Subject: Solar walking turtle for the spring range

Hello,

We supply science toys to two large toy-shop chains, and both reopen the price with us every season. For spring they want a small solar robot that a child of eight builds from a kit: a turtle that walks on its legs. We expect to sell 200,000 a year. It is a cheap product, and cost decides most arguments.

The child should push it together by hand, with no tools, screws or glue, and no push above 30 N. It must come apart again, because the same pieces will go into other models later, some of them on wheels. The chains also want children to see the gears at work.

It runs on sunlight alone, with no battery. Keep the supply to 1.5 V and 0.165 W in full sun, the grade of solar cell that we already buy. On a smooth table or patio in full sun it should cover at least half a metre a minute. The face that catches the sun should tip forward at least 40 degrees from level and stay where the child leaves it. Holding the legs still must do no harm.

Standing level, it should fit within 140 x 100 x 90 mm, loose wires included, and weigh no more than 100 g. Children will hold it and press on it, so its front end and its tail must each take 10 N from a finger. EN 71-1 applies, for ages eight and up. It need not survive rain.

The maker is a toy moulder. Its toolroom will accept moulds with sideways-moving parts for three or four pieces at most. Its assembly room has hand presses and few people, so the factory work on each kit must stay short.

Please send us a proposal.

Regards,
Purchasing, science toys

**Design reasoning**

## What the walk asks of 0.165 W

At the 100 g limit the robot weighs 0.98 N. If one pair of legs lifts all of it on a 5.5 mm crank, the peak is 0.98 × 5.5 = 5.4 mN m. The other loads are a 10 N finger on the brow or the tail, and legs held still in full sun.

## Legs that step further than their cranks

| Choice | Taken | Rejected | Why it loses |
|---|---|---|---|
| Leg motion | Leg turns on a crank pin and slides on a fixed pin above | Leg carried by two equal cranks | Its toe moves only 5.5 mm each way |
| Linking the axles | Four equal gears, one an idler | Two gears meeting directly | They need a 14.5 mm radius with axles 10 mm above the floor, and turn opposite ways |
| Reduction | Three spur stages, 63:1 | Two spur stages | Even on an 8-tooth pinion, one wheel is 32 mm across in a room 26 mm high |
| | | One worm stage | At about a third efficiency it gives 0.135 × 63 × 0.35 = 3 mN m |
| Solar panel | On a tilting head | On the shell | Besides the hinge, it would need a bridge between the arches |

The fixed pin stands 15.5 mm above the axle. With the crank level, the toe, 12.3 mm beyond the crank pin, moves 5.5 + 12.3 × 5.5/16.4 = 9.6 mm to each side. Front and rear cranks stand about 127° apart, so the two pairs carry the robot in turn. I estimate 25 mm a turn. The robot rocks as it goes, onto the beams' noses and the shell's tail.

## Motor and gears

Between the output journal and the body's tray there are 14 mm. That rules out the common 25 mm toy motor, so I take the N20 size, 12 × 10 × 15 mm, wound for 1.5 V.

- **Ratio:** 39/8 × 36/10 × 36/10 = 63.2.
- **Losses:** five meshes at 0.9 each pass 0.59.
- **Running:** at 44 mA, of which 11 mA is idling, the cranks get 4.1 mN m/A × 0.033 A × 63.2 × 0.59 = 5.0 mN m.
- **Peak:** 5.4 mN m takes 46 mA.
- **Stalled:** 1.5 V/17 Ω = 88 mA gives 11.8 mN m, about twice the need.

At the walk's mean load, about 2 mN m, the cranks turn at 40 rpm.

The first wheel runs loose on the output shaft, which saves a shaft and its bearings. The fine gears are module 0.5. The four outer gears are module 1 with 15 teeth, 15.4 mm apart. The drive gear lies in the body, the other three in the open between the beams. The drive gear sits off centre and overlaps the idler by only 2.1 mm. At 1.9 N stalled, acetal teeth see 1.9/(2.1 × 1 × 0.3) = 3 MPa, of some 60, and carry that easily.

## A head that aims the panel

The panel lies on top of the head, which tips 45° down and 5° up between stops. A steel leaf, 0.25 × 6.4 mm over 17.4 mm, is bent 0.5 mm by the neck's round eye. Its stiffness is 48 × 190,000 × 0.0083/17.4³ = 14 N/mm, so it presses with 7 N. At 3 mm radius and a friction of 0.2 that holds 4 mN m. A 15 g head with its centre 10 mm off the pivot asks for 1.5.

A finger on the brow puts 10 N × 47.6 mm = 476 N mm on the front cover. The neck's 5.6 mm square peg sees 17 MPa. The cover's socket is worse off: I estimate a peak of 50 MPa, against 62 for polycarbonate. That, and the view of the gears, settles the cover's material.

## Joints for small hands

One 3.2 mm hole serves most of the kit. Two kinds of joint go with it:

- **Split pins** have barbs with 55° ramps, so a firm pull frees them.
- **Push fits** have a peg 0.2 mm under its hole, with knife-edged ribs 0.1 mm over it. Only the ribs crush, so the push changes less as the moulds vary.

A cut corner on the axles' hexagons lets gears and discs go on one way only. Dots on the gears set the cranks.

## Pieces, materials and processes

| Pieces | Material | Process | What it asks of the shape |
|---|---|---|---|
| Body halves, beams, legs, discs, arches, neck, head, rods, most pins | ABS | Injection moulding | Thin walls, cored thick places, draft |
| Gearbox covers | Clear PC | Injection moulding | Windows over the hooks, so no slides |
| Gears, axles, idler shaft, crank pins, terminal caps | Acetal | Injection moulding | Shafts and pins lie in the parting face |
| Output shaft, countershaft | Steel C10C, nickel plated | Cold heading, knurling | Collars as stops for pressed gears |
| Friction leaf | Stainless 301 | Stamping | Bends along one strip |
| Contact springs | Spring steel, nickel plated | Wire coiling | Plating takes solder |

At 200,000 kits a year moulding suits, though the moulds' payback isn't worked out yet. Only the lower head, the panel frame and the terminal cap need slides.

The motor with its leads, the panel and the ring terminals are bought.

## Wires across a moving neck

Two leads wind round a post inside the body, so a pull does not reach the motor's tags. They leave past the rear cover and loop over to the head. There a coil spring presses each ring terminal against a lug, and a cap pins both. The child connects the robot without solder, and swapping the terminals reverses the walk. The loops are slack for the tilt, and they are the highest part of the robot.

## Who builds what

The factory presses pinion, gears and sockets to their stops, sets motor and train into the right body half, greases the journals and inner meshes, closes the left half and snaps on the covers. It also crimps the ring terminals to the motor's leads and solders the springs to the panel's tails.

The child then:

1. joins the beams with rods, axles and idler between them;
2. lowers the body onto the beams and pins it;
3. adds the neck and the shell's arches;
4. adds discs and legs;
5. closes the head round the panel and connects the leads.

To open a cover for repair, take the body off the beams, push the clip up through the floor with a thin rod and swing out the lower edge.

## Check against the brief

| Target | Verdict |
|---|---|
| 1.5 V, 0.165 W | Met by the panel's rating, 1.5 V × 110 mA; samples to be tested. It asks for 17 % of full sun over 34 × 28 mm, which is a lot for a cheap cell. The walk's peak needs under half the current |
| Half a metre a minute | To be tested; estimate 25 mm × 40 rpm = 1 m |
| Tip 40° and stay | Range met, 45°; holding to be tested |
| Legs held still | To be tested; the motor takes 0.13 W |
| 140 × 100 × 90 mm | Met: 125 × 85 × 69, or 82 high over the leads |
| 100 g | To be tested; estimate 85 to 115 g. Sum the model's volumes before release and, if over, thin the ABS walls throughout, by up to a fifth |
| 10 N on the front | To be tested; the cover's socket is the weak spot, and by the estimate it reaches 62 MPa at about 12 N. A stress calculation must confirm that before release, or its 1.7 mm walls must grow |
| 10 N on the tail | To be tested; the rod sees 16 MPa at its grooves, and the joints within the arches are the weak spot; the load on their lap pegs is still to be worked out |
| Pushes under 30 N, no tools | To be tested; estimate 15 to 25 N at 0.1 mm of grip, but nearly 30 N for the long ribs of crank discs and ear caps. Moulds may give 0.17 mm, which could take most push fits past 30 N, so ribs must be shortened or the moulds held closer |
| Comes apart for other models | To be tested; the barbs have release ramps, but the ribs' grip after several builds is open. Four arch segments make one wheel ring; its hub isn't in the model yet |
| Gears in view | Met: through the clear covers and between the beams |
| EN 71-1 | To be tested, first the open gears as finger traps; stalled, their teeth press with up to 1.9 N |
| Slides on three or four moulds | Met: three |
| Short factory work | Not costed; one sub-assembly with six pieces pressed onto shafts and two leads to wind, two crimps and two solder joints |
| Low cost | Not costed |

Three trade-offs remain. The robot cannot steer, it stops in shade, and its rocking wastes some of each step on sliding.

design.py (build123d, millimetres) builds the pieces and their assembly, and ends with product, the parts list, where each made piece names the folder of its shop programs. Its other words: bodies: what moves as one, the first standing still; joins: how the copies of a body hold; joints: a tree, each at 0 in the pose drawn; holds_by: the pair that keeps a setting, or hand, or load; flexible: thin and springy; stops: copies that meet at the end of a range; loops: pins that close a linkage; couples: gears, screws, belts and cables; springs: their two ends; cables: drawn only; order: each copy with the way it comes from, and how far; show: about six seconds of the product at work; along: threaded on before the wire is fixed; bends: pressed aside as the other moves; yearly: how many are made in a year; spec: the ratings, loads, sizes and flows of such a product; drives: what moves each axis; balances: it walks, flies, swims or balances; tolerances: datums, sizes and fits that matter, by piece. Part 1 of 3:

FILE: design.py
"""Solar turtle robot, one build of a push-together kit. The head points to -x, the robot's left side to -y."""
from math import acos, atan2, cos, degrees, hypot, pi, radians, sin, tan

from build123d import *


# The kit's common sizes
HOLE = 3.2                  # the kit's standard hole
PLAY = 0.2                  # running fits
SHAFT_PLAY = 0.15           # steel shafts in moulded holes
SLIP = 0.1                  # pegs and tabs that a barb holds
RIB_GRIP = 0.1              # push fits: the peg is clear of its hole, and only knife-edged ribs stand into it
RIB_LAND, RIB_HEIGHT, RIB_RAMP, RIB = 0.1, 0.15, 0.4, 1.6       # a millimetre of rib holds about 4 N, a push fit 15 to 25
THREE_RIBS, FOUR_RIBS = (90, 210, 330), (0, 90, 180, 270)       # four on pins that lie in the parting face
SHAFT_GRIP, SOCKET_GRIP = 0.03, 0.02        # acetal and ABS bores under the shaft's size, before the knurl is raised
SHANK = HOLE - SLIP
FIT_BAND = 0.035            # plus or minus, over the ribs and in their holes
JOURNAL = HOLE - PLAY
LEAD = 0.3                  # lead-in chamfer
DRAFT = 1.0
DEEP_DRAFT = 0.6            # long ribs, posts and skirts
SHUT_OFF = 3.5              # where the halves of a mould slide on each other
THICK = 4.8                 # beams, arches, discs and legs
HALF_WIDTH = 19.7           # inner face of beams and arches
ROD_D = 4.4                 # rods, and the arch pin's head
SEAT = 2.9                  # straight length of a peg's seat
SPLIT = 1.0                 # slit in a pin's tip
FINE_SPLIT = 0.9            # in the thinner tips of crank pins and terminal caps
BARB, BARB_ANGLE = 0.3, 55  # how far a barb stands past the edge of its hole; its ramp lets go at a firm pull, for the kit's next build
BARB_ROOM = 4.0             # counterbore for a barb or a pin's head
KEY = 0.4                   # off one corner of an axle's hexagons: gear and discs go on in one position only

# Axes, all along y
AXLE_X, AXLE_Z = 14.5, 10.0
ROW = 5.2                   # between the beam's two rows of holes
IDLER_Z = AXLE_Z + ROW
OUTER_CENTRES = round(hypot(AXLE_X, ROW), 1)
OUTPUT_Z = IDLER_Z + OUTER_CENTRES
GUIDE_Z = 25.5
CRANK_R = 5.5
COUNTER_CENTRES, COUNTER_ANGLE = 11.5, 141      # countershaft, seen from the output shaft
MOTOR_CENTRES, MOTOR_ANGLE = 11.8, 70           # motor, seen from the output shaft

# Teeth: module, count, profile shift
OUTER_TEETH = (1.0, 15, 0.2)
MOTOR_TEETH = (0.5, 8, 0.3)
RED_TEETH = (0.5, 39, -0.3)
PINION_TEETH = (0.5, 10, 0.25)
WHEEL_TEETH = (0.5, 36, -0.25)
PRESSURE_ANGLE = 20
THINNING = 0.06                     # of a module, off each tooth
FIRST_STAGE = RED_TEETH[1] / MOTOR_TEETH[1]
LATER_STAGE = WHEEL_TEETH[1] / PINION_TEETH[1]
REDUCTION = FIRST_STAGE * LATER_STAGE ** 2      # 63 to 1

# Gearbox: how far each gear's inner face lies left of the middle
SHAFT_D, STUB_D, OUTPUT_LENGTH, COUNTER_LENGTH = 2.0, 1.5, 36.0, 32.0
SHAFT_COLLAR_D, SHAFT_COLLAR = 3.2, 0.8
GEAR_WIDTH, WHEEL_WIDTH = 3.0, 1.8
OUTER_GEAR_AT, RED_AT, GREEN_AT, OUTPUT_WHEEL_AT, MOTOR_PINION_AT = -0.3, 3.4, 7.0, 10.4, 2.6
RED_LENGTH, GREEN_LENGTH, MOTOR_PINION_LENGTH = 5.9, 5.7, 3.4
HUB_D, WEB_RECESS, DRIVE_HUB = 5.0, 1.2, 2.6
OUTPUT_COLLAR_AT, OUTPUT_SHOULDER_AT = RED_AT - PLAY - SHAFT_COLLAR, RED_AT + RED_LENGTH + PLAY     # the red gear runs between the two
AXLE_GEAR_WIDTH, AXLE_GEAR_HUB_D, AXLE_GEAR_HUB, AXLE_GEAR_RING = 3.6, 8.0, 0.9, (4.6, 5.6, 0.8)
AXLE_GEAR_AT = -AXLE_GEAR_WIDTH / 2      # in the middle, so that a shaft may lie either way round
TIMING_TOOTH, TIMING_R, TIMING_DOT = 132, 6.7, (1.0, 0.3)       # degrees from the key; radius; diameter and depth
CLAW, CLAW_W, CLAW_T = 5.0, 2.4, 1.0
SOCKET_D, SOCKET_AT, SOCKET_END, SOCKET_FLANGE_D, SOCKET_FLANGE = 5.8, OUTPUT_WHEEL_AT + WHEEL_WIDTH + PLAY, 25.5, 7.6, 1.0
SOCKET_DEPTH = 5.5

# Motor, N20 size
MOTOR_D, MOTOR_FLATS, MOTOR_LENGTH, MOTOR_FACE_Y = 12.0, 10.0, 15.0, 0.9
MOTOR_SHAFT_D, MOTOR_SHAFT, MOTOR_BOSS_D, MOTOR_BOSS = 1.0, 6.9, 4.0, 0.6
MOTOR_TAG_X, MOTOR_TAG = 3.8, 1.5
ARMATURE_D, ARMATURE_LENGTH, CRADLE_WALL, CRADLE_PLAY, CRADLE_RAMP = 7.6, 8.0, 1.5, 0.35, 1.5
MOTOR_TAG_Z, LEAD_SLOT, STOP_T, STOP_Z, PAD = 0.7, 3.6, 1.4, 3.2, (1.2, 2.0)

# Body
BODY_X, BODY_BOTTOM, BODY_TOP, PLATE = 18.5, 20.3, 58.7, 1.7
BODY_Y = HALF_WIDTH - SLIP
INSIDE = BODY_Y - PLATE
SCALLOP_R, SCALLOP_DEPTH, HORN_X, HORN = 5.6, 3.8, (7.6, 9.0), 1.2
TRAY_Z, TRAY_X, LEDGE_Z, LEDGE_X, LEDGE_END, TRAY_WALL, TRAY_HOLE = 49.3, 12.0, 53.3, 15.4, 17.2, 1.6, 5.0
TRAY_BLEND, TOP_LIP, LEDGE_STEP, LEDGE_STEP_Y = 1.5, 1.6, 1.0, 9.0
FLOOR_Z, FLOOR_WALL, TROUGH_R, GEAR_SLOT = 20.6, 1.4, (10.4, 11.6), (7.5, 3.2)       # the slot: half its length and width
KEEL_X, KEEL = (6.6, 5.9), 1.7          # drops between the beam's two rests
MOUNT_BOSS_D, BOSS_D, BOSS, BOSS_FLOOR, BOSS_EYE = 7.0, 5.6, 4.9, 1.2, 2.0
MOUNT_HOLE, TOP_HOLE, MIDDLE_HOLE = (12.8, 49.6), (11.2, 54.6), (7.0, 38.4)
BLIND_HOLE, MOUNT_SEAT_D = 2.4, 2.6
DOWELS, DOWEL_D, DOWEL_PEG, DOWEL_POST_D, DOWEL_TUBE_D = ((-10.0, 23.1), (13.6, 31.0)), 2.4, 3.0, 3.2, 4.8
CATCH_X, CATCH_Z, CATCH_T, CATCH_W = 13.3, 44.2, 1.4, 3.6       # for the covers' hooks
TAB_Z, TAB_SIZE, TAB_ROOT = (26.0, 51.3), (4.0, 2.8), 2.4

# Gearbox cover
COVER_T, COVER_TOP, COVER_RIM, COVER_RECESS, COVER_CORNER = 1.9, 59.3, 1.3, 0.4, 1.6
NOTCH_LOW, NOTCH_HIGH, GEAR_NOTCH = 7.6, 9.8, (7.0, 2.0)
SIDE_SOCKET_Y, COVER_BOSS, COVER_RIB_Z, COVER_RIB = 13.5, 2.4, (30.0, 47.0), (1.0, 0.4)
HOOK_Y, HOOK_T, HOOK_W, HOOK_BARB, HOOK_NOSE, HOOK_ANGLE = 15.8, 1.1, 2.8, 0.45, 1.6, 80
CLIP_W, CLIP_X, CLIP_Z, CLIP_NOSE = 4.6, 13.9, 21.3, 1.4        # the clip over the notch: its root's width, its barb's face and crest, and its nose
NECK_SOCKET, NECK_SOCKET_Y, NECK_SOCKET_WALL = 6.0, 6.2, 1.7
LATCH_W, LATCH_T, LATCH_SLIT, LATCH_GAP, LATCH_BARB = 1.6, 1.0, 1.5, 1.1, 0.4
STIFFENER_Y, STIFFENER_T, STIFFENER_Z, STIFFENER = 4.4, 1.1, (23.6, 50.0), 2.0

# Side beam
BEAM_X, BEAM_STEP_X, BEAM_END_T, BEAM_EDGE = 46.5, 40.3, 1.9, 3.0
BEAM_BOTTOM, BEAM_TOP = AXLE_Z - BEAM_EDGE, IDLER_Z + BEAM_EDGE
ROD_X, SPARE_X, POST_W, POST_TOP, WEB_TOP = 43.6, 29.6, 7.0, 28.6, 20.6
OUTER_POCKET, INNER_POCKETS, POCKET_H, POCKET_DEPTH = (32.4, 39.0), ((17.6, 26.6), (3.0, 11.4)), 3.6, 3.4
REST_X, REST, AXLE_BOSS_D = (KEEL_X[0] + SLIP, 11.5), 1.6, 7.0
AXLE_HOLES = [(-AXLE_X, AXLE_Z), (AXLE_X, AXLE_Z)]
BEAM_HOLES = [(x, z) for x in (-SPARE_X, -AXLE_X, 0, AXLE_X, SPARE_X) for z in (AXLE_Z, IDLER_Z) if (x, z) not in AXLE_HOLES]
BEAM_END_HOLES = [(x, z) for x in (-ROD_X, ROD_X) for z in (AXLE_Z, IDLER_Z)]

# Rods, axles and pins
GROOVES, GROOVE_PITCH, GROOVE_W, GROOVE_DEPTH, ROD_PEG = 6, 6.7, 0.6, 0.35, 3.9
END_PLAY = 0.3
AXLE_D, SEAT_AF, AXLE_END_AF, AXLE_END, AXLE_COLLAR_D, AXLE_COLLAR = 4.0, 5.0, 3.4, 3.8, 6.4, 1.2
AXLE_RING_D, AXLE_RING, SEAT_POCKET = 4.8, 0.6, (1.4, 3.4, 1.2)
IDLER_JOURNAL = 3.4
DISC_D, DISC_EDGE, DISC_EYE, DISC_CORE_R, DISC_CORE_D = 18.0, 0.9, 1.8, 6.0, 2.8
DISC_Y = HALF_WIDTH + THICK + END_PLAY
LEG_BOSS, LEG_BOSS_D = 0.8, 5.2
LEG_Y = DISC_Y + THICK + LEG_BOSS + PLAY      # a leg's inner face
COLLAR_D, COLLAR_LENGTH, CRANK_TIP_Y = 4.9, 5.4, 42.5
COLLAR_Y = LEG_Y + THICK + PLAY
GUIDE_TIP_Y, PIN_REACH = 36.2, 5.0
GUIDE_SPACER_D, GUIDE_SLIT, GUIDE_BEAD = 4.6, 3.6, 1.6
POST_HOLE, ROD_TURN = 3.9, -35
PIN_SLIT, GUIDE_PIN_SLIT, BARB_LENGTH = 8.6, 9.2, 1.6       # long enough to keep the prongs' strain under 1.2 per cent
COLLAR_LIP_D, COLLAR_LIP = 2.6, 1.0
CRANK_HEAD, CRANK_HEAD_ROOM = 1.5, 1.6
ARCH_PIN_HEAD, ARCH_PIN_TIP = 2.0, 1.4

# Leg, measured from its crank hole
LEG_W, LEG_TOE, LEG_HEAD, LEG_CORNER, LEG_EDGE = 6.3, 12.3, 31.8, 0.6, 0.35
LEG_HOLES, LEG_SLOT, FOOT, FOOT_SLOT = (-9.2, 0, 28.6), (3.8, 23.0), 23.3, (5.4, 21.6)
SLOT_STEP, SLOT_STEP_DEPTH, LEG_TAB = 0.45, 1.6, (23.2, 31.0, 1.9)

# Arch segment: two quarter rings, one on the other, turned against each other to form the laps
ARCH_R, ARCH_INNER_R, ARCH_HOLE_R, ARCH_ROOT_R, ARCH_TIP_R = 45.5, 35.0, 42.0, 38.0, 36.0
ARCH_LAP, ARCH_HOLES, ARCH_TEETH, ARCH_TOOTH = 5, (-35, -15, 0, 15, 35), 11, (3.6, 1.2)
ARCH_POCKET_R, ARCH_POCKETS, ARCH_POCKET_DEPTH = (39.6, 44.3), ((4.1, 10.9), (19.1, 30.9)), 3.2
ARCH_LAP_POCKET, ARCH_GROOVE_R, ARCH_GROOVE, ARCH_GROOVE_DEPTH = (-48.3, -39.2), (36.2, 38.4), (-48.2, 38.2), 1.3
ARCH_RIBS, ARCH_RIB = 7, (1.0, 0.8, 1.0)     # in the groove: reach, thickness and height
ARCH_ANGLE = 125                        # middle of the front segment: its end meets the beam's top, and the rear segment the beam's tail

# Neck
PIVOT_X, PIVOT_Z = -43.5, 57.0
UPPER_NECK, LOWER_NECK = (13.5, -35), (12.4, -61)       # length and angle, from the pivot down
NECK_W, NECK_T, NECK_KNUCKLE_D = 6.0, 7.0, 6.8
NECK_HEEL = (5.0, -47)                  # stops the head's nod
NECK_PEG, NECK_PEG_POCKET, NECK_PEG_TIP, NECK_POCKET = 5.6, (2.6, 1.0), 1.2, (3.4, 2.5)
NECK_SHOULDER, NECK_POCKETS = 6.4, ((3.0, 12.9), (0.8, 14.0))
RING_D, RING_T, RING_RECESS_D, RING_RECESS = 14.5, 2.4, 10.0, 0.8
TILT = (-45, 5)

# Head, measured from its pivot
SEAM, FRAME_T, FRAME_Y, FRAME_BEVEL, SKIRT = 8.0, 1.2, 18.5, 1.0, 1.3
BROW_X, BROW_UNDER, BROW_RIBS, BROW_RIB_T = -24.5, (-22.0, 4.8), 3, 1.1
WINDOW_X, WINDOW_Y, FRAME_END, SHELF_END, SHELF_Y = (-19.5, 16.8), 15.2, 18.3, 24.3, 6.0
CHEEK = ((-11.4, 4.8), (-9.7, -2.8), (4.0, -2.8), (9.2, -0.9), (14.0, 0.6), (18.3, 5.6))
LUG_X, LUG_R, LUG_FACE_Y, OUTER_LUG_Y, INNER_LUG_Y = 21.0, 3.7, 18.6, 16.2, 10.7
LUG_TIE_T, LUG_TIE = 1.0, (300, 345)    # the tie behind each spring: thickness and angles
SPRING_WAY = (180 + LUG_TIE[0]) / 2     # a spring's way in, midway between the frame's rear bar and the tie
LUG_BORE, LUG_CATCH_Y, LUG_POCKET_D = 2.6, 8.9, 3.6     # in the inner lug
TUB_Y, TUB_WALL, TUB_NOSE, TUB_FRONT, TUB_BOTTOM, TUB_END, TUB_SHELF = 17.1, 1.5, -19.7, -10.5, -5.0, 17.2, 5.6
BAND_Y = TUB_Y - TUB_WALL
BAND_X, BAND_Z, BAND_END = 6.0, (-3.0, -2.25), LUG_X + 0.8
TUB_BELLY = ((3.0, TUB_BOTTOM), (9.4, -2.7), (16.0, -1.0))
TUB_FLOOR = ((2.7, TUB_BOTTOM + TUB_WALL), (8.9, -1.3), (14.6, 0.2))
TUNNEL_ROOF, HOOD_TOP, HOOD_OPEN = ((3.4, 1.8), (10.4, -2.5)), 5.4, 1.8
LEAF_X, LEAF_W, LEAF_T, LEAF_BEND, LEAF_PRELOAD = 8.8, 6.4, 0.25, 1.0, 0.5       # the friction leaf
PANEL_X, PANEL_Y, PANEL_TABS, PANEL_TAB_Y, PANEL_T, RESIN, RESIN_SLOPE = (-18.5, 15.5), 14.0, (-11.4, 13.0), 16.5, 1.2, 1.6, 2.2
PANEL_PLAY = 0.3
FINGERS, FINGER_PITCH, FINGER, BUS_BAR = 15, 1.5, (0.2, 0.12), 0.8      # the cell's collector grid
EYE_Y, EYE_Z, EYE_D, EYE_LENGTH, EYE_LENS_D, EYE_PUPIL_D = 8.0, 0.4, 9.6, 8.4, 7.0, 2.2
PANEL_Z, LEAF_Z = SEAM - PANEL_T, NECK_W / 2 - LEAF_PRELOAD
EAR_D, EAR_T, EAR_BEVEL, EAR_FACE_D, EAR_CENTRE_D = 11.6, 4.0, 1.3, 7.4, 3.0
EAR_HOLE = 3.6
CAP_D, CAP_T, CAP_BEVEL, CAP_CROSS = 7.6, 3.0, 0.7, (5.0, 0.7, 0.35)
CAP_Y, CAP_END_Y = LUG_FACE_Y + PLAY, LUG_CATCH_Y - BARB_LENGTH
SPRING_D, SPRING_WIRE, SPRING_COILS, SPRING_FREE = 4.2, 0.4, 8, 6.8
TERMINAL_D, TERMINAL_T, TERMINAL_LENGTH, CRIMP_D, CRIMP = 5.2, 0.4, 7.6, 1.9, 3.0
TERMINAL_ANGLE = 12
SPRING_FITTED = OUTER_LUG_Y - INNER_LUG_Y - TERMINAL_T
TAIL_Y, TAIL_NOTCH = 13.4, (1.6, 2.8)   # way of the panel's tails
WIRE_D = 0.8


def polar(r, angle, about=(0, 0)):
    return about[0] + r * cos(radians(angle)), about[1] + r * sin(radians(angle))


def meshing(driver, phase, toward, follower):
    """Where a tooth of the follower must point, if one of the driver's points along phase and the follower lies toward."""
    return toward + 180 - 180 / follower[1] + (toward - phase) * driver[1] / follower[1]


COUNTER = polar(COUNTER_CENTRES, COUNTER_ANGLE, (0, OUTPUT_Z))
MOTOR = polar(MOTOR_CENTRES, MOTOR_ANGLE, (0, OUTPUT_Z))
ARCH_CENTRE = polar(-ARCH_HOLE_R, ARCH_ANGLE, (-MOUNT_HOLE[0], MOUNT_HOLE[1]))
NECK_ELBOW = polar(*UPPER_NECK)
NECK_FOOT = polar(*LOWER_NECK, NECK_ELBOW)
NECK_Z = PIVOT_Z + NECK_FOOT[1]
COVER_FACE = BODY_X + COVER_T
HOOK_CREST = CATCH_X - BODY_X - PLAY - (HOOK_BARB + SLIP) / tan(radians(HOOK_ANGLE))

IDLER_PHASE = 90
AXLE_GEAR_PHASE = meshing(OUTER_TEETH, IDLER_PHASE, -degrees(atan2(ROW, AXLE_X)), OUTER_TEETH)
CRANK_ANGLE = AXLE_GEAR_PHASE - 180 / OUTER_TEETH[1]        # the rear cranks; the front ones mirror them
DRIVE_PHASE = meshing(OUTER_TEETH, IDLER_PHASE, 90, OUTER_TEETH)
GREEN_PHASE = meshing(WHEEL_TEETH, 0, COUNTER_ANGLE, PINION_TEETH)
RED_PHASE = meshing(WHEEL_TEETH, GREEN_PHASE, COUNTER_ANGLE + 180, PINION_TEETH)
MOTOR_PHASE = meshing(RED_TEETH, RED_PHASE, MOTOR_ANGLE, MOTOR_TEETH)
CRANK_X, CRANK_Z = polar(CRANK_R, CRANK_ANGLE, (AXLE_X, AXLE_Z))
LEG_LEAN = degrees(atan2(CRANK_X - AXLE_X, GUIDE_Z - CRANK_Z))

UP = (Align.CENTER, Align.CENTER, Align.MIN)
DOWN = (Align.CENTER, Align.CENTER, Align.MAX)


def outline(*points):
    """A closed polygon, whichever way round its corners are given."""
    area = sum(a[0] * b[1] - b[0] * a[1] for a, b in zip(points, points[1:] + points[:1]))
    with BuildSketch(mode=Mode.PRIVATE) as shape:
        Polygon(*(points if area > 0 else points[::-1]), align=None)
    return shape.sketch


def span(x0, x1, y0, y1):
    """A rectangle between two corners."""
    return outline((x0, y0), (x1, y0), (x1, y1), (x0, y1))


def sector(r0, r1, a0, a1):
    """Part of a ring."""
    with BuildSketch(mode=Mode.PRIVATE) as shape:
        with BuildLine():
            ThreePointArc(polar(r1, a0), polar(r1, (a0 + a1) / 2), polar(r1, a1))
            Line(polar(r1, a1), polar(r0, a1))
            ThreePointArc(polar(r0, a1), polar(r0, (a0 + a1) / 2), polar(r0, a0))
            Line(polar(r0, a0), polar(r1, a0))
        make_face()
    return shape.sketch


def teeth(module, count, shift):
    """An involute spur wheel with one tooth on +x; each flank is one arc through three points of the involute."""
    alpha = radians(PRESSURE_ANGLE)
    pitch = module * count / 2
    base, root = pitch * cos(alpha), pitch - module * (1.25 - shift)
    tip = pitch + module * (1 + shift - (0.05 if count < 10 else 0))      # the smallest pinion is topped, to keep a land
    half = module * (pi / 2 + 2 * shift * tan(alpha) - THINNING) / 2 / pitch + tan(alpha) - alpha
    start = max(base, root)
    flank = [(r, degrees(half - tan(acos(base / r)) + acos(base / r))) for r in (start, start + 0.45 * (tip - start), tip)]
    edges = []
    for k in range(count):
        middle, foot = 360 * k / count, flank[0][1]
        rising = [polar(r, middle - a) for r, a in flank]
        falling = [polar(r, middle + a) for r, a in flank[::-1]]
        edges += [Edge.make_three_point_arc(*rising), Edge.make_line(rising[-1], falling[0]), Edge.make_three_point_arc(*falling)]
        gap = [falling[-1], polar(start, middle + 360 / count - foot)]
        if root < start:
            gap[1:1] = [polar(root, middle + foot), polar(root, middle + 360 / count - foot)]
        edges += [Edge.make_line(a, b) for a, b in zip(gap, gap[1:])]
    return Sketch([Face(Wire(edges))])


def turned(*points):
    """A body of revolution about z, from its (radius, z) corners."""
    with BuildPart(mode=Mode.PRIVATE) as body:
        with BuildSketch(Plane.XZ):
            add(outline(*points))
        revolve(axis=Axis.Z)
    return body.part


def drafted(shape, z, amount, taper=DRAFT):
    """A sketch extruded from height z, up or down, and narrowing as it goes."""
    neutral = Plane((0, 0, z), z_dir=(0, 0, amount))
    with BuildPart(mode=Mode.PRIVATE) as prisms:
        for face in shape.faces():
            prism = Solid.extrude(Pos(0, 0, z) * face, (0, 0, amount))
            add(prism.draft(prism.faces() - prism.faces().filter_by(Plane.XY), neutral, taper))
    return prisms.part


def bore(d, z0, z1, low=0.0, high=0.0):
    """What a hole takes away, with a lead-in at its low or its high mouth."""
    r = d / 2
    return turned((0, z0), *(((r + low, z0), (r, z0 + low)) if low else ((r, z0),)), *(((r, z1 - high), (r + high, z1)) if high else ((r, z1),)), (0, z1))


def peg(d, root, length):
    """A peg that hangs down from height root, with a lead-in at its tip."""
    r, tip = d / 2, root - length
    return turned((0, root), (r, root), (r, tip + LEAD), (r - LEAD, tip), (0, tip))


def peg_hole(mouth, floor, d=HOLE, seat=SEAT):
    """What a deep hole for a peg takes away: a lead-in, a short straight seat, and draft from there to its floor."""
    r, way = d / 2, 1 if floor > mouth else -1
    end = mouth + way * (LEAD + seat)
    return turned((0, mouth), (r + LEAD, mouth), (r, mouth + way * LEAD), (r, end), (r - abs(floor - end) * tan(radians(DRAFT)), floor), (0, floor))


def hexagon(across_flats, key=0.0):
    """A hexagon with a corner on +x, of which key is cut off."""
    corner = across_flats / 2 / cos(pi / 6)
    with BuildSketch(mode=Mode.PRIVATE) as shape:
        RegularPolygon(across_flats / 2, 6, major_radius=False)
        if key:
            add(span(corner - key, corner + 1, -corner, corner), mode=Mode.SUBTRACT)
    return shape.sketch


def hexagon_socket(across_flats, z0, z1, key=0.0, lead=LEAD):
    """What a hexagon socket takes away, with a lead-in at its mouth z0."""
    way = 1 if z1 > z0 else -1
    with BuildPart(mode=Mode.PRIVATE) as socket:
        with BuildSketch(Plane.XY.offset(z0 + way * lead)):
            add(hexagon(across_flats, key))
        extrude(amount=z1 - z0 - way * lead)
        for z, grow in ((z0, 2 * lead), (z0 + way * lead, 0)):
            with BuildSketch(Plane.XY.offset(z)):
                add(hexagon(across_flats + grow, key))
        loft()
    return socket.part


def square(size):
    return span(-size / 2, size / 2, -size / 2, size / 2)


def barbs(d, catch, tip, hole=HOLE):
    """The two barbs of a split pin, on +x and -x: a ramp from the hole's far edge at catch, and a lead-in to the tip."""
    r, way = d / 2, 1 if tip > catch else -1
    out, slope = hole / 2 + BARB - r, way / tan(radians(BARB_ANGLE))
    root, crest = catch + slope * (BARB - out), catch + slope * BARB
    barb = turned((0, root), (r - out, root), (r, crest), (r, crest + way * 0.2), (r - out - 0.2, tip), (0, tip))
    return [Pos(s * out, 0, 0) * barb for s in (-1, 1)]


def slit(tip, length, width=SPLIT):
    """What the slit of a split pin takes away."""
    with BuildPart(mode=Mode.PRIVATE) as gap:
        with BuildSketch(Plane.XZ):
            with Locations((0, tip)):
                SlotOverall(2 * length, width, rotation=90)
        extrude(amount=ROD_D, both=True)
    return gap.part


def crush_ribs(r, start, end, angles=THREE_RIBS, way=1, height=RIB_HEIGHT, ramp=RIB_RAMP, taper=0.0):
    """Knife-edged ribs with their lands at radius r, on a peg (way 1) or a socket's wall (-1). They rise in a ramp from start, the end that enters first."""
    apex, foot, full = r + way * RIB_LAND / 2, r - way * (height + PLAY), start + (ramp if end > start else -ramp)
    spread = way * abs(end - start) * tan(radians(taper)) / cos(pi / 4)        # draft on the flanks of long ribs
    with BuildPart(mode=Mode.PRIVATE) as ribs:
        for angle in angles:
            for z, tip in ((start, apex), (end, apex + spread)):
                with BuildSketch(Plane.XY.offset(z)):
                    add(outline((tip, 0), (foot, tip - foot), (foot, foot - tip)), rotation=angle)
            loft(ruled=True)
        add(turned((0, start), (r - way * (height + SLIP / 2), start), (r, full), (r, end), (0, end)), mode=Mode.INTERSECT if way > 0 else Mode.SUBTRACT)
    return ribs.part


def ribbed_peg(hole, root, length, ribbed, angles=THREE_RIBS):
    """A peg that hangs down from height root, clear of its hole, with crush ribs from the root."""
    with BuildPart(mode=Mode.PRIVATE) as push_fit:
        add(peg(hole - PLAY, root, length))
        add(crush_ribs((hole + RIB_GRIP) / 2, root - ribbed, root, angles))
    return push_fit.part


def motor_section(grow=0.0):
    with BuildSketch(mode=Mode.PRIVATE) as shape:
        Circle(MOTOR_D / 2 + grow)
        Rectangle(2 * MOTOR_D, MOTOR_FLATS + 2 * grow, mode=Mode.INTERSECT)
    return shape.sketch


def body_half(hand):
    """A side plate with half the tray. z points outward from the plate's inner face; hand is 1 on the left, -1 on the right."""
    both = lambda x, z: ((-x, z), (x, z))
    counter = (hand * COUNTER[0], COUNTER[1])
    motor = (hand * MOTOR[0], MOTOR[1])
    dowels = [(hand * x, z) for x, z in DOWELS]
    under, scallop = TRAY_Z - TRAY_WALL, (0, BODY_TOP - SCALLOP_DEPTH + SCALLOP_R)
    mitre = TRAY_WALL * tan(atan2(LEDGE_Z - TRAY_Z, LEDGE_X - TRAY_X) / 2)
    tray = ((TRAY_X, TRAY_Z), (LEDGE_X, LEDGE_Z), (LEDGE_END, LEDGE_Z), (LEDGE_END, LEDGE_Z - TRAY_WALL), (LEDGE_X + mitre, LEDGE_Z - TRAY_WALL), (TRAY_X + mitre, under))
    with BuildPart() as half:
        with BuildSketch() as plate:
            add(span(-BODY_X, BODY_X, BODY_BOTTOM, BODY_TOP))
            add(outline((-KEEL_X[0], BODY_BOTTOM), (-KEEL_X[1], BODY_BOTTOM - KEEL), (KEEL_X[1], BODY_BOTTOM - KEEL), (KEEL_X[0], BODY_BOTTOM)))
            add(outline((-hand * HORN_X[1], BODY_TOP), (-hand * HORN_X[0], BODY_TOP + HORN), (0, BODY_TOP + HORN), (0, BODY_TOP)))
            with Locations(scallop):
                Circle(SCALLOP_R, mode=Mode.SUBTRACT)
        extrude(plate.sketch, amount=PLATE, dir=(0, 0, 1))
        chamfer(half.faces().sort_by(Axis.Z)[-1].outer_wire().edges(), LEAD)
        # the lip along the top edge
        with BuildSketch(mode=Mode.PRIVATE) as lip:
            add(span(-BODY_X, BODY_X, BODY_TOP - TOP_LIP, BODY_TOP + HORN))
            with Locations(scallop):
                Circle(SCALLOP_R + TOP_LIP)
            add(plate.sketch, mode=Mode.INTERSECT)
        add(drafted(lip.sketch, 0, -TOP_LIP))
        # the floor, dished under the fine gears and open where the idler reaches in
        with BuildSketch(mode=Mode.PRIVATE) as walls:
            with Locations((0, OUTPUT_Z)):
                Circle(TROUGH_R[1])
            add(span(-BODY_X, BODY_X, FLOOR_Z + FLOOR_WALL, BODY_TOP), mode=Mode.SUBTRACT)
            add(span(-LEDGE_END, LEDGE_END, FLOOR_Z, FLOOR_Z + FLOOR_WALL))
            with Locations((0, OUTPUT_Z)):
                Circle(TROUGH_R[0], mode=Mode.SUBTRACT)
            # the tray, and the posts that meet the other half
            add(outline(*tray, *((-x, z) for x, z in tray[::-1])))
            fillet(walls.vertices().filter_by(lambda v: abs(v.X) < LEDGE_END - 0.1 and v.Y > OUTPUT_Z), TRAY_BLEND)
            with Locations(*dowels):
                Circle((DOWEL_POST_D if hand > 0 else DOWEL_TUBE_D) / 2)
        add(drafted(walls.sketch, 0, -INSIDE, DEEP_DRAFT))
        add(drafted(span(-GEAR_SLOT[0], GEAR_SLOT[0], BODY_BOTTOM - KEEL, FLOOR_Z + FLOOR_WALL + SLIP), -INSIDE, GEAR_SLOT[1]), mode=Mode.SUBTRACT)
        for s in (-1, 1):       # slots at the floor's seam for the covers' clips
            add(drafted(span(s * (CLIP_X - CLIP_NOSE - SLIP), s * (CLIP_X + PLAY), BODY_BOTTOM, FLOOR_Z + FLOOR_WALL), -INSIDE, CLIP_W / 2 + PLAY), mode=Mode.SUBTRACT)
        for s in (-1, 1):
            add(drafted(span(s * (LEDGE_END - LEDGE_STEP), s * (BODY_X - PLAY), LEDGE_Z - LEDGE_STEP, LEDGE_Z + LEDGE_STEP), 0, LEDGE_STEP_Y - INSIDE, DEEP_DRAFT))
        # bosses behind the pins' holes, and the countershaft's bearing
        for d, places in ((MOUNT_BOSS_D, both(*MOUNT_HOLE)), (BOSS_D, (*both(*TOP_HOLE), *both(AXLE_X, GUIDE_Z), counter))):
            with Locations(*places):
                Cone(d / 2 - BOSS * tan(radians(DRAFT)), d / 2, BOSS, align=DOWN)
        # catches and tabs for the covers
        for s in (-1, 1):
            add(drafted(span(s * CATCH_X, s * (CATCH_X + CATCH_T), CATCH_Z, MOUNT_HOLE[1] - HOLE / 2 - 1), 0, -CATCH_W, DEEP_DRAFT))
        with Locations(*((s * (COVER_FACE + BODY_X - TAB_ROOT) / 2, z) for s in (-1, 1) for z in TAB_Z)):
            Box(COVER_T + TAB_ROOT, *TAB_SIZE, align=DOWN)
        if hand > 0:
            # pegs into the right half, and the finger that stops the motor
            with Locations(*dowels):
                add(ribbed_peg(DOWEL_D, -INSIDE, DOWEL_PEG, RIB))
            add(drafted(span(motor[0] - STOP_T / 2, motor[0] + STOP_T / 2, motor[1] + STOP_Z, TRAY_Z - TRAY_WALL / 2), 0, -INSIDE, DEEP_DRAFT))
            with Locations((motor[0], motor[1] + (STOP_Z + MOTOR_FLATS / 2) / 2, -INSIDE)):
                Box(STOP_T - 2 * PLAY, STOP_T, MOTOR_FACE_Y - PLAY / 2, align=DOWN)
        else:
            # the motor's cradle, with a slot for the leads, three crush ribs that centre the can and two pads behind it
            depth = INSIDE - MOTOR_FACE_Y
            with Locations(motor):
                add(drafted(motor_section(CRADLE_WALL), 0, -depth, DEEP_DRAFT))
                add(drafted(motor_section(CRADLE_PLAY), -depth, depth, DEEP_DRAFT), mode=Mode.SUBTRACT)
                add(drafted(span(-MOTOR_D / 2 - 2, 0, -LEAD_SLOT / 2, LEAD_SLOT / 2), -depth, depth, DEEP_DRAFT), mode=Mode.SUBTRACT)
                for across_can, angles in ((MOTOR_FLATS, THREE_RIBS[:1]), (MOTOR_D, THREE_RIBS[1:])):
                    add(crush_ribs((across_can - RIB_GRIP) / 2, -depth, 0, angles, -1, CRADLE_PLAY + RIB_GRIP / 2, CRADLE_RAMP, DEEP_DRAFT))
            with Locations(*dowels):
                add(peg_hole(-INSIDE, 0, DOWEL_D), mode=Mode.SUBTRACT)
            with Locations(*((motor[0], motor[1] + s * (MOTOR_FLATS / 2 - 0.5)) for s in (-1, 1))):
                add(drafted(span(-PAD[0] / 2, PAD[0] / 2, -PAD[1] / 2, PAD[1] / 2), 0, MOTOR_LENGTH - depth))
        # holes
        with Locations(*both(AXLE_X, GUIDE_Z)):
            add(turned((0, PLATE), (HOLE / 2 + LEAD, PLATE), (HOLE / 2, PLATE - LEAD), (HOLE / 2, 0), ((HOLE + SLIP) / 2, -BOSS), (0, -BOSS)), mode=Mode.SUBTRACT)
        with Locations(*both(*MOUNT_HOLE)):     # stepped, for the arch pin's shank and its ribbed tip
            add([peg_hole(PLATE, -LEAD, seat=LEAD), peg_hole(-LEAD, BOSS_FLOOR - BOSS, MOUNT_SEAT_D, RIB)], mode=Mode.SUBTRACT)
        with Locations(*both(*TOP_HOLE)):
            add([peg_hole(PLATE, BOSS_FLOOR - BOSS, seat=LEAD), bore(BOSS_EYE, -BOSS, 0)], mode=Mode.SUBTRACT)
        with Locations((hand * MIDDLE_HOLE[0], MIDDLE_HOLE[1])):
            add(bore(HOLE, 0, PLATE, high=LEAD), mode=Mode.SUBTRACT)
        with Locations((-hand * MIDDLE_HOLE[0], MIDDLE_HOLE[1])):       # blind: the countershaft's bearing lies behind it
            Cylinder(BOSS_D / 2, BLIND_HOLE - PLATE + BOSS_FLOOR, align=DOWN)
            add(bore(HOLE, PLATE - BLIND_HOLE, PLATE, high=LEAD), mode=Mode.SUBTRACT)
        with Locations((0, OUTPUT_Z)):
            add(bore(SOCKET_D + PLAY, 0, PLATE, low=LEAD), mode=Mode.SUBTRACT)
        with Locations(counter):
            add(bore(SHAFT_D + SHAFT_PLAY, -BOSS, COUNTER_LENGTH / 2 + PLAY - INSIDE, low=LEAD), mode=Mode.SUBTRACT)
        with Locations((0, TRAY_Z - TRAY_WALL / 2, -INSIDE)):
            Cylinder(TRAY_HOLE / 2, 3 * TRAY_WALL + 0.5, rotation=(90, 0, 0), mode=Mode.SUBTRACT)
    return half.part


def make_left_body_half():
    return body_half(1)


def make_right_body_half():
    return body_half(-1)


def hook_window(side):
    """The window over one of the cover's hooks, down to the crest of its barb."""
    middle = side * HOOK_Y
    lean = (COVER_T - HOOK_CREST) * tan(radians(SHUT_OFF))
    with BuildPart(mode=Mode.PRIVATE) as window:
        for z, grow, floor in ((HOOK_CREST, 0, CATCH_Z - SLIP), (COVER_T, lean, CATCH_Z - 2 * SLIP)):
            with BuildSketch(Plane.XY.offset(z)):
                add(span(middle - HOOK_W / 2 - grow, middle + HOOK_W / 2 + grow, floor, CATCH_Z + HOOK_BARB + SLIP + grow))
        loft()
    return window.part


def clip_room(depth):
    """The wedge that the cover's clip lies in, to a depth behind the cover; its underside passes through the crest of the barb."""
    lean = (COVER_RECESS + BODY_X - CLIP_X) * tan(radians(SHUT_OFF))
    return drafted(span(-CLIP_W / 2, CLIP_W / 2, CLIP_Z - lean, BODY_BOTTOM + 2 * GEAR_NOTCH[1]), COVER_RECESS, -COVER_RECESS - depth, SHUT_OFF)


def neck_socket():
    """What the socket of the neck's peg takes away."""
    return Pos(0, NECK_Z) * drafted(square(NECK_PEG + PLAY), COVER_T, COVER_RECESS - NECK_SOCKET - COVER_T, DEEP_DRAFT)


def make_gearbox_cover():
    """z points outward from the face that lies on the body's edges."""
    edge = ((GEAR_NOTCH[0] / 2 - 0.8, BODY_BOTTOM + GEAR_NOTCH[1]), (GEAR_NOTCH[0] / 2, BODY_BOTTOM), (BODY_Y, BODY_BOTTOM), (BODY_Y, COVER_TOP - COVER_CORNER),
            (BODY_Y - COVER_CORNER, COVER_TOP), (NOTCH_HIGH, COVER_TOP), (NOTCH_LOW, LEDGE_Z))
    shape = outline(*edge, *((-x, z) for x, z in edge[::-1]))
    sockets = [(s * SIDE_SOCKET_Y, NECK_Z) for s in (-1, 1)]
    with BuildPart() as cover:
        extrude(shape, amount=COVER_T)
        chamfer(cover.faces().sort_by(Axis.Z)[-1].edges(), LEAD)
        with BuildSketch():
            add(shape)
            offset(amount=-COVER_RIM, kind=Kind.INTERSECTION)
            for s in (-1, 1):       # full thickness round the windows
                for z in TAB_Z:
                    add(span(s * (INSIDE - TAB_SIZE[1] - 1.1), s * BODY_Y, z - TAB_SIZE[0] / 2 - 1.1, z + TAB_SIZE[0] / 2 + 1.1), mode=Mode.SUBTRACT)
        extrude(amount=COVER_RECESS, mode=Mode.SUBTRACT)
        with BuildSketch(Plane.XY.offset(COVER_T)):
            with Locations(*((0, z) for z in COVER_RIB_Z)):
                Rectangle(2 * (BODY_Y - COVER_RIM), COVER_RIB[0])
        extrude(amount=COVER_RIB[1], taper=20)
        with BuildSketch(mode=Mode.PRIVATE) as bosses:
            with Locations(*sockets):
                Circle(BOSS_D / 2)
        add(drafted(bosses.sketch, COVER_RECESS, -COVER_BOSS))
        with Locations(*sockets):
            add(bore(HOLE, -COVER_BOSS, COVER_T, high=2 * LEAD), mode=Mode.SUBTRACT)
        # the neck's socket: a closed box on two stiffeners, in which two latches stand free
        size, end = NECK_PEG + PLAY, COVER_RECESS - NECK_SOCKET
        roof, back, side = size / 2 + NECK_SOCKET_WALL, size / 2 + LATCH_T, LATCH_W / 2 + LATCH_SLIT
        for s in (-1, 1):
            add(drafted(span(s * STIFFENER_Y, s * (STIFFENER_Y + STIFFENER_T), *STIFFENER_Z), COVER_RECESS, -STIFFENER))
        with Locations((0, NECK_Z, 0)):
            add(drafted(span(-NECK_SOCKET_Y, NECK_SOCKET_Y, -roof, roof), COVER_RECESS, -NECK_SOCKET, DEEP_DRAFT))
            add(drafted(square(size + 2 * LEAD), COVER_T, -LEAD, 45), mode=Mode.SUBTRACT)
            for s in (-1, 1):
                add(drafted(span(-back - LATCH_GAP / 2, back + LATCH_GAP / 2, s * LATCH_W / 2, s * side), end, NECK_SOCKET, SHUT_OFF), mode=Mode.SUBTRACT)
                add(drafted(span(s * back, s * (back + LATCH_GAP), -side, side), end, NECK_SOCKET, DEEP_DRAFT), mode=Mode.SUBTRACT)
        add(neck_socket(), mode=Mode.SUBTRACT)
        with BuildSketch(Plane.XZ.offset(-NECK_Z)):
            for s in (-1, 1):
                crest = NECK_PEG / 2 - LATCH_BARB
                add(outline((s * size / 2, end), (s * NECK_PEG / 2, end), (s * crest, end + LATCH_BARB), (s * crest, end + LATCH_BARB + 0.2), (s * size / 2, end + BARB_LENGTH)))
        extrude(amount=LATCH_W / 2, both=True)
        # Two hooks catch behind the side plates' ribs and hold the cover when the head is pressed down. Once the clip is free, they let go as the lower edge swings out.
        # Each lies under a window that the tool needs
        catch, top = CATCH_X - BODY_X, CATCH_Z - SLIP
        for s in (-1, 1):
            middle = s * HOOK_Y
            for z, under in ((catch - HOOK_NOSE, top - HOOK_T), (COVER_RECESS, top - HOOK_T - SLIP)):
                w = HOOK_W / 2 + (z - HOOK_CREST) * tan(radians(SHUT_OFF))
                with BuildSketch(Plane.XY.offset(z)):
                    add(span(middle - w, middle + w, under, top))
            loft()
            add(hook_window(s), mode=Mode.SUBTRACT)
            with BuildSketch(Plane.YZ.offset(middle)):
                add(outline((top - SLIP, catch - HOOK_NOSE), (top, catch - HOOK_NOSE), (CATCH_Z + HOOK_BARB, HOOK_CREST - 0.2), (CATCH_Z + HOOK_BARB, HOOK_CREST), (top, catch - PLAY), (top - SLIP, catch - PLAY)))
            extrude(amount=HOOK_W / 2 - SLIP, both=True)
        # A clip over the notch drops its square barb into the floor's slot and holds the lower edge when the head is lifted; it is pushed free from below
        ledge, nose, sill = CLIP_X - BODY_X, CLIP_X - CLIP_NOSE - BODY_X, BODY_BOTTOM + GEAR_NOTCH[1]
        with BuildSketch(Plane.YZ):
            add(outline((sill, COVER_RECESS), (sill, 0), (sill - SLIP, ledge), (CLIP_Z, ledge), (CLIP_Z + SLIP / 2, ledge - 0.2), (sill - 2 * SLIP, nose),
                        (sill - 2 * SLIP + HOOK_T, nose), (sill + COVER_RIM, 0), (sill + COVER_RIM, COVER_RECESS)))
        clip = extrude(amount=CLIP_W, both=True, mode=Mode.PRIVATE)
        add(clip & clip_room(-nose))
        windows = [(s * (INSIDE - TAB_SIZE[1] / 2), z) for s in (-1, 1) for z in TAB_Z]
        with Locations(*windows):
            Box(TAB_SIZE[1] + 2 * SLIP, TAB_SIZE[0] + 2 * SLIP, COVER_T, align=UP, mode=Mode.SUBTRACT)
        with BuildSketch():
            with Locations(*windows):
                Rectangle(TAB_SIZE[1] + 2 * SLIP + 2 * LEAD, TAB_SIZE[0] + 2 * SLIP + 2 * LEAD)
        extrude(amount=LEAD, taper=45, mode=Mode.SUBTRACT)
    return cover.part


def make_motor_can():
    """Can, magnets and end cap; the shaft leaves along +z from the front face at z = 0."""
    with BuildPart() as can:
        extrude(motor_section(), amount=-MOTOR_LENGTH)
        chamfer(can.faces().sort_by(Axis.Z)[0].edges() + can.faces().sort_by(Axis.Z)[-1].edges(), LEAD)
        with Locations((0, 0, -MOTOR_LENGTH - MOTOR_BOSS)):
            Cylinder(MOTOR_BOSS_D / 2, MOTOR_LENGTH + 2 * MOTOR_BOSS, align=UP)
        with Locations(*((s * MOTOR_TAG_X, -s * MOTOR_TAG_Z, -MOTOR_LENGTH) for s in (-1, 1))):
            Box(0.3, 1.2, MOTOR_TAG, align=DOWN)
        add(bore(ARMATURE_D + 0.5, -MOTOR_LENGTH + 1.5, -1.2), mode=Mode.SUBTRACT)
        add(bore(MOTOR_SHAFT_D + 0.04, -MOTOR_LENGTH, MOTOR_BOSS), mode=Mode.SUBTRACT)
    return can.part


def make_motor_rotor():
    """Shaft, three-pole armature and commutator."""
    with BuildPart() as rotor:
        with BuildSketch(Plane.XY.offset(-2)):
            Circle(ARMATURE_D / 2)
            with PolarLocations(ARMATURE_D / 2, 3):
                Rectangle(ARMATURE_D / 2, 0.9, mode=Mode.SUBTRACT)
        extrude(amount=-ARMATURE_LENGTH)
        r = MOTOR_SHAFT_D / 2
        add(turned((0, -MOTOR_LENGTH + 0.1), (r, -MOTOR_LENGTH + 0.1), (r, -MOTOR_LENGTH + 1.6), (1.2, -MOTOR_LENGTH + 1.6), (1.2, -1.3), (r, -1.3), (r, MOTOR_SHAFT - 0.15), (r - 0.15, MOTOR_SHAFT), (0, MOTOR_SHAFT)))
    return rotor.part


def make_motor_pinion():
    with BuildPart() as pinion:
        extrude(teeth(*MOTOR_TEETH), amount=MOTOR_PINION_LENGTH)
        add(bore(MOTOR_SHAFT_D - SHAFT_GRIP, 0, MOTOR_PINION_LENGTH, low=0.2), mode=Mode.SUBTRACT)
    return pinion.part


def make_red_gear():            # runs loose on the output shaft
    with BuildPart() as gear:
        extrude(teeth(*RED_TEETH), amount=WHEEL_WIDTH)
        extrude(teeth(*PINION_TEETH), amount=RED_LENGTH)
        add(bore(SHAFT_D + SHAFT_PLAY, 0, RED_LENGTH, low=LEAD), mode=Mode.SUBTRACT)
    return gear.part


def make_green_gear():
    with BuildPart() as gear:
        extrude(teeth(*WHEEL_TEETH), amount=WHEEL_WIDTH)
        extrude(teeth(*PINION_TEETH), amount=GREEN_LENGTH)
        add(bore(SHAFT_D - SHAFT_GRIP, 0, GREEN_LENGTH, low=LEAD), mode=Mode.SUBTRACT)
    return gear.part


def make_output_wheel():        # pressed to the output shaft's shoulder
    hub = OUTPUT_WHEEL_AT - OUTPUT_SHOULDER_AT
    with BuildPart() as gear:
        extrude(teeth(*WHEEL_TEETH), amount=WHEEL_WIDTH)
        Cylinder(HUB_D / 2, hub, align=DOWN)
        add(bore(STUB_D - SHAFT_GRIP, -hub, WHEEL_WIDTH), mode=Mode.SUBTRACT)
    return gear.part


def make_drive_gear():          # pressed from the right to the output shaft's collar
    seat = OUTPUT_COLLAR_AT - OUTER_GEAR_AT
    with BuildPart() as gear:
        extrude(teeth(*OUTER_TEETH), amount=GEAR_WIDTH)
        with Locations((0, 0, GEAR_WIDTH)):
            Cylinder(AXLE_GEAR_RING[1], WEB_RECESS, align=DOWN, mode=Mode.SUBTRACT)
        with Locations((0, 0, -DRIVE_HUB)):
            Cylinder(HUB_D / 2, DRIVE_HUB + seat, align=UP)
        add(bore(SHAFT_D - SHAFT_GRIP, -DRIVE_HUB, seat, high=LEAD), mode=Mode.SUBTRACT)
    return gear.part


def collar_corners(at):
    return [(SHAFT_D / 2, at), (SHAFT_COLLAR_D / 2, at), (SHAFT_COLLAR_D / 2, at + SHAFT_COLLAR), (SHAFT_D / 2, at + SHAFT_COLLAR)]


def output_shaft_profile():
    """The knurled stubs are thinner than the middle, so that the drive gear and the red gear pass them untouched."""
    r, stub, end, step = SHAFT_D / 2, STUB_D / 2, OUTPUT_LENGTH / 2, SOCKET_AT - PLAY
    return [(0, -end), (stub - LEAD, -end), (stub, LEAD - end), (stub, -step), (r, LEAD - step), *collar_corners(OUTPUT_COLLAR_AT),
            (r, OUTPUT_SHOULDER_AT), (stub, OUTPUT_SHOULDER_AT), (stub, end - LEAD), (stub - LEAD, end), (0, end)]


def countershaft_profile():
    """The green gear is pressed to its collar."""
    r, end = SHAFT_D / 2, COUNTER_LENGTH / 2
    return [(0, -end), (r - LEAD, -end), (r, LEAD - end), *collar_corners(GREEN_AT - SHAFT_COLLAR), (r, end - LEAD), (r - LEAD, end), (0, end)]


def make_output_shaft():        # knurled under the gears and sockets
    with BuildPart() as shaft:
        add(turned(*output_shaft_profile()))
    return shaft.part


def make_countershaft():        # knurled under the green gear
    with BuildPart() as shaft:
        add(turned(*countershaft_profile()))
    return shaft.part


def make_output_socket():
    """The output shaft's journal, pressed on until the shaft's end meets its floor; in the kit's other builds its hexagon takes an axle's end."""
    length, flange, r = SOCKET_END - SOCKET_AT, INSIDE - END_PLAY - SOCKET_AT, SOCKET_D / 2
    slim = lambda run: run * tan(radians(DEEP_DRAFT))
    with BuildPart() as socket:
        add(turned((0, 0), (HUB_D / 2 - slim(flange), 0), (HUB_D / 2, flange - SOCKET_FLANGE), (SOCKET_FLANGE_D / 2, flange - SOCKET_FLANGE), (SOCKET_FLANGE_D / 2, flange), (r, flange),
                   (r - slim(length - flange), length - LEAD), (r - slim(length - flange) - LEAD, length), (0, length)))
        add(bore(STUB_D - SOCKET_GRIP, 0, OUTPUT_LENGTH / 2 - SOCKET_AT, low=LEAD), mode=Mode.SUBTRACT)
        add(drafted(hexagon(AXLE_END_AF + PLAY), length, -SOCKET_DEPTH, DEEP_DRAFT), mode=Mode.SUBTRACT)
    return socket.part

def make_side_beam():
    """z points outward from the inner face."""
    top = ((BEAM_X, BEAM_BOTTOM), (BEAM_X, BEAM_TOP), (AXLE_X + POST_W / 2, BEAM_TOP), (AXLE_X + POST_W / 2, POST_TOP), (AXLE_X - POST_W / 2, POST_TOP), (AXLE_X - POST_W / 2, BEAM_TOP))
    rows = (AXLE_Z, IDLER_Z)
    pockets = lambda x0, x1: [span(s * x0, s * x1, z - POCKET_H / 2, z + POCKET_H / 2) for s in (-1, 1) for z in rows]
    with BuildPart() as beam:
        with BuildSketch(mode=Mode.PRIVATE) as side:
            add(outline(*top, *((-x, z) for x, z in top[::-1])))
            fillet(side.vertices().group_by(Axis.Y)[-1], 1.2)
            fillet(side.vertices().group_by(Axis.X)[0] + side.vertices().group_by(Axis.X)[-1], 0.6)
        add(drafted(side.sketch, 0, THICK))
        chamfer(beam.faces().sort_by(Axis.Z)[-1].edges(), LEAD)
        with BuildSketch():
            add(span(-AXLE_X, AXLE_X, BEAM_TOP - 1, WEB_TOP))
        extrude(amount=BEAM_END_T)
        # two rests that carry the body and centre its keel, and the bosses of the axles' bearings
        for s in (-1, 1):
            add(drafted(span(s * REST_X[0], s * REST_X[1], BODY_BOTTOM - REST, BODY_BOTTOM), 0, -REST))
        with Locations(*AXLE_HOLES):
            Cone(AXLE_BOSS_D / 2, AXLE_BOSS_D / 2 - THICK * tan(radians(DRAFT)), THICK, align=UP)
        with Locations(*((s * (BEAM_STEP_X + BEAM_X) / 2 + s, sum(rows) / 2, BEAM_END_T) for s in (-1, 1))):
            Box(BEAM_X - BEAM_STEP_X + 2, 20, THICK, align=UP, mode=Mode.SUBTRACT)
        with BuildSketch(mode=Mode.PRIVATE) as outer:
            add(pockets(*OUTER_POCKET))
        add(drafted(outer.sketch, THICK, -POCKET_DEPTH), mode=Mode.SUBTRACT)
        with BuildSketch():
            for reach in INNER_POCKETS:
                add(pockets(*reach))
            with Locations(*((s * AXLE_X, (IDLER_Z + GUIDE_Z) / 2) for s in (-1, 1))):
                Rectangle(POST_W - 2.8, GUIDE_Z - IDLER_Z - HOLE - 2.8)
        extrude(amount=POCKET_DEPTH, taper=DRAFT, mode=Mode.SUBTRACT)
        with Locations(*BEAM_HOLES):
            add(bore(HOLE, 0, THICK, LEAD, LEAD), mode=Mode.SUBTRACT)
        with Locations(*AXLE_HOLES):
            add(bore(AXLE_D + PLAY, 0, THICK, LEAD / 2, LEAD / 2), mode=Mode.SUBTRACT)
        with Locations((-AXLE_X, GUIDE_Z), (AXLE_X, GUIDE_Z)):      # wide enough to pass the guide pin's barbs
            add(bore(POST_HOLE, 0, THICK, high=LEAD / 2), mode=Mode.SUBTRACT)
        with Locations(*BEAM_END_HOLES):
            add(bore(HOLE, 0, BEAM_END_T, low=LEAD), mode=Mode.SUBTRACT)
    return beam.part


def make_cross_rod():
    r, end = ROD_D / 2, HALF_WIDTH + ROD_PEG
    half = [(r, HALF_WIDTH - LEAD / 2), (r - LEAD / 2, HALF_WIDTH), (SHANK / 2, HALF_WIDTH), (SHANK / 2, end - 2 * LEAD), (SHANK / 2 - LEAD, end), (0, end)]
    with BuildPart() as rod:
        add(turned(*((x, -z) for x, z in half[::-1]), *half))
        for s in (-1, 1):
            add(barbs(SHANK, s * (HALF_WIDTH + BEAM_END_T), s * end))
            add(slit(s * end, PIN_SLIT), mode=Mode.SUBTRACT)
        with Locations(*((0, 0, (k - (GROOVES - 1) / 2) * GROOVE_PITCH) for k in range(GROOVES))):
            add(turned((r + 0.1, -GROOVE_W / 2 - 0.05), (r - GROOVE_DEPTH, -GROOVE_W / 4), (r - GROOVE_DEPTH, GROOVE_W / 4), (r + 0.1, GROOVE_W / 2 + 0.05)), mode=Mode.SUBTRACT)
    return rod.part


def gear_shaft(journal, end):
    """A shaft between the beams, with a ring at each journal, and a collar, a keyed hexagon and a ramped ring for its gear; z points right from the middle."""
    r, ring, shoulder = AXLE_D / 2, AXLE_RING_D / 2, HALF_WIDTH - END_PLAY
    seat, slope = AXLE_GEAR_WIDTH / 2 + AXLE_GEAR_HUB, (ring - r) / tan(radians(BARB_ANGLE))
    catch = seat + CLAW + SLIP
    half = [(r, shoulder - 2 * AXLE_RING - slope), (ring, shoulder - 2 * AXLE_RING), (ring, shoulder - LEAD / 2), (ring - LEAD / 2, shoulder),
            (journal / 2, shoulder), (journal / 2, end - LEAD), (journal / 2 - LEAD, end), (0, end)]
    with BuildPart(mode=Mode.PRIVATE) as shaft:
        add(turned(*((x, -z) for x, z in half[::-1]), (r, catch), (ring, catch + slope), (ring, catch + slope + AXLE_RING), (r, catch + slope + 3 * AXLE_RING), *half))
        extrude(hexagon(SEAT_AF - SLIP, KEY), amount=seat, both=True)
        with Locations((0, 0, -seat)):
            Cylinder(AXLE_COLLAR_D / 2, AXLE_COLLAR, align=DOWN)
        width, length, depth = SEAT_POCKET
        with Locations(Rot(90, 0, 0), Rot(-90, 0, 0)):      # the seat is cored from both sides
            add(drafted(span(-width / 2, width / 2, -length / 2, length / 2), SEAT_AF / 2, -depth), mode=Mode.SUBTRACT)
    return shaft.part


def make_axle():                # the three keys lie in line, toward the crank pins
    with BuildPart() as axle:
        add(gear_shaft(AXLE_D, DISC_Y))
        for s in (-1, 1):
            with BuildSketch(Plane.XY.offset(s * (DISC_Y - 2 * LEAD))):
                add(hexagon(AXLE_END_AF, KEY))
            extrude(amount=s * (AXLE_END + LEAD))
            add(drafted(hexagon(AXLE_END_AF, KEY), s * (DISC_Y + AXLE_END - LEAD), s * LEAD, 45))
    return axle.part


def make_idler_shaft():
    with BuildPart() as shaft:
        add(gear_shaft(JOURNAL, HALF_WIDTH + IDLER_JOURNAL))
    return shaft.part


def make_axle_gear():
    """The key and a gap between two teeth lie on +x."""
    inner, outer, depth = AXLE_GEAR_RING
    with BuildPart() as gear:
        extrude(Rot(0, 0, 180) * teeth(*OUTER_TEETH), amount=AXLE_GEAR_WIDTH)
        with Locations((0, 0, -AXLE_GEAR_HUB)):
            Cylinder(AXLE_GEAR_HUB_D / 2, AXLE_GEAR_WIDTH + 2 * AXLE_GEAR_HUB, align=UP)
        with Locations((0, 0, 0), (0, 0, AXLE_GEAR_WIDTH - depth)):
            add(turned((inner, 0), (outer, 0), (outer, depth), (inner, depth)), mode=Mode.SUBTRACT)
        add(hexagon_socket(SEAT_AF, -AXLE_GEAR_HUB, AXLE_GEAR_WIDTH + AXLE_GEAR_HUB, KEY), mode=Mode.SUBTRACT)
        with Locations(*(polar(TIMING_R, s * TIMING_TOOTH) for s in (-1, 1))):      # timing dots
            Cylinder(TIMING_DOT[0] / 2, TIMING_DOT[1], align=UP, mode=Mode.SUBTRACT)
        # two claws that drop behind the shaft's ramped ring
        root, r, crest = AXLE_GEAR_WIDTH + AXLE_GEAR_HUB, SEAT_AF / 2, (AXLE_D + SLIP) / 2
        with BuildSketch(Plane.YZ):
            for s in (-1, 1):
                add(outline((s * r, root), (s * SEAT_AF, root), (s * SEAT_AF, root + CLAW), (s * crest, root + CLAW), (s * crest, root + CLAW - 0.4), (s * (r - 0.05), root + CLAW - 1.3)))
        claws = extrude(amount=CLAW_W / 2, both=True, mode=Mode.PRIVATE)
        backs = turned((0, root), (r + CLAW_T + 0.05, root), (r + CLAW_T - 0.05, root + CLAW), (0, root + CLAW))
        add(claws & backs & drafted(span(-CLAW_W / 2, CLAW_W / 2, -SEAT_AF, SEAT_AF), root, CLAW, SHUT_OFF))
    return gear.part


def make_crank_disc():
    with BuildPart() as disc:
        with BuildSketch():
            Circle(DISC_D / 2)
        extrude(amount=THICK, taper=DRAFT)
        fillet(disc.edges().group_by(Axis.Z)[-1], DISC_EDGE)
        with Locations((CRANK_R, 0)):       # only the hole in line with the key has room for the crank pin's head
            add([bore(BARB_ROOM + PLAY, 0, CRANK_HEAD_ROOM), bore(HOLE, CRANK_HEAD_ROOM, THICK, LEAD / 2, LEAD)], mode=Mode.SUBTRACT)
        with Locations(*PolarLocations(CRANK_R, 4).locations[1:]):
            add(bore(HOLE, 0, THICK, LEAD, LEAD), mode=Mode.SUBTRACT)
        with BuildSketch():         # cored from behind
            with PolarLocations(DISC_CORE_R, 4, start_angle=45):
                Circle(DISC_CORE_D / 2)
        extrude(amount=POCKET_DEPTH, taper=DRAFT, mode=Mode.SUBTRACT)
        # the axle's flats drive it, and a crush rib on every second one keeps it on
        add(hexagon_socket(AXLE_END_AF + SLIP, 0, AXLE_END, KEY), mode=Mode.SUBTRACT)
        add(crush_ribs((AXLE_END_AF - RIB_GRIP) / 2, AXLE_END - SEAT, AXLE_END, way=-1, height=(SLIP + RIB_GRIP) / 2))
        add(bore(DISC_EYE, 0, THICK, high=LEAD), mode=Mode.SUBTRACT)
    return disc.part


def make_crank_pin():
    """Goes through disc and leg from behind, its head flush with the disc's back, and snaps through the collar's lip; z points outward from the disc's face."""
    face = DISC_Y + THICK
    head, catch, tip = CRANK_HEAD_ROOM - THICK, COLLAR_Y + COLLAR_LENGTH - face, CRANK_TIP_Y - face
    r, neck = JOURNAL / 2, (COLLAR_LIP_D - SLIP) / 2
    with BuildPart() as pin:
        add(turned((0, head - CRANK_HEAD), (BARB_ROOM / 2, head - CRANK_HEAD), (BARB_ROOM / 2, head), (r, head),
                   (r, catch - COLLAR_LIP - 2 * LEAD), (neck, catch - COLLAR_LIP - SLIP), (neck, tip - LEAD), (neck - LEAD / 2, tip), (0, tip)))
        add(crush_ribs((HOLE + RIB_GRIP) / 2, head + RIB, head, FOUR_RIBS))
        add(barbs(2 * neck, catch, tip, COLLAR_LIP_D))
        add(slit(tip, PIN_SLIT, FINE_SPLIT), mode=Mode.SUBTRACT)
    return pin.part


def make_collar():
    r, inner, lip = COLLAR_D / 2, (JOURNAL + SLIP) / 2, COLLAR_LENGTH - COLLAR_LIP
    with BuildPart() as collar:
        add(turned((inner + LEAD / 2, 0), (r - LEAD, 0), (r, LEAD), (r, COLLAR_LENGTH - LEAD), (r - LEAD, COLLAR_LENGTH), (COLLAR_LIP_D / 2, COLLAR_LENGTH),
                   (COLLAR_LIP_D / 2, lip), (inner, lip - 1.5 * LEAD), (inner, LEAD)))
    return collar.part
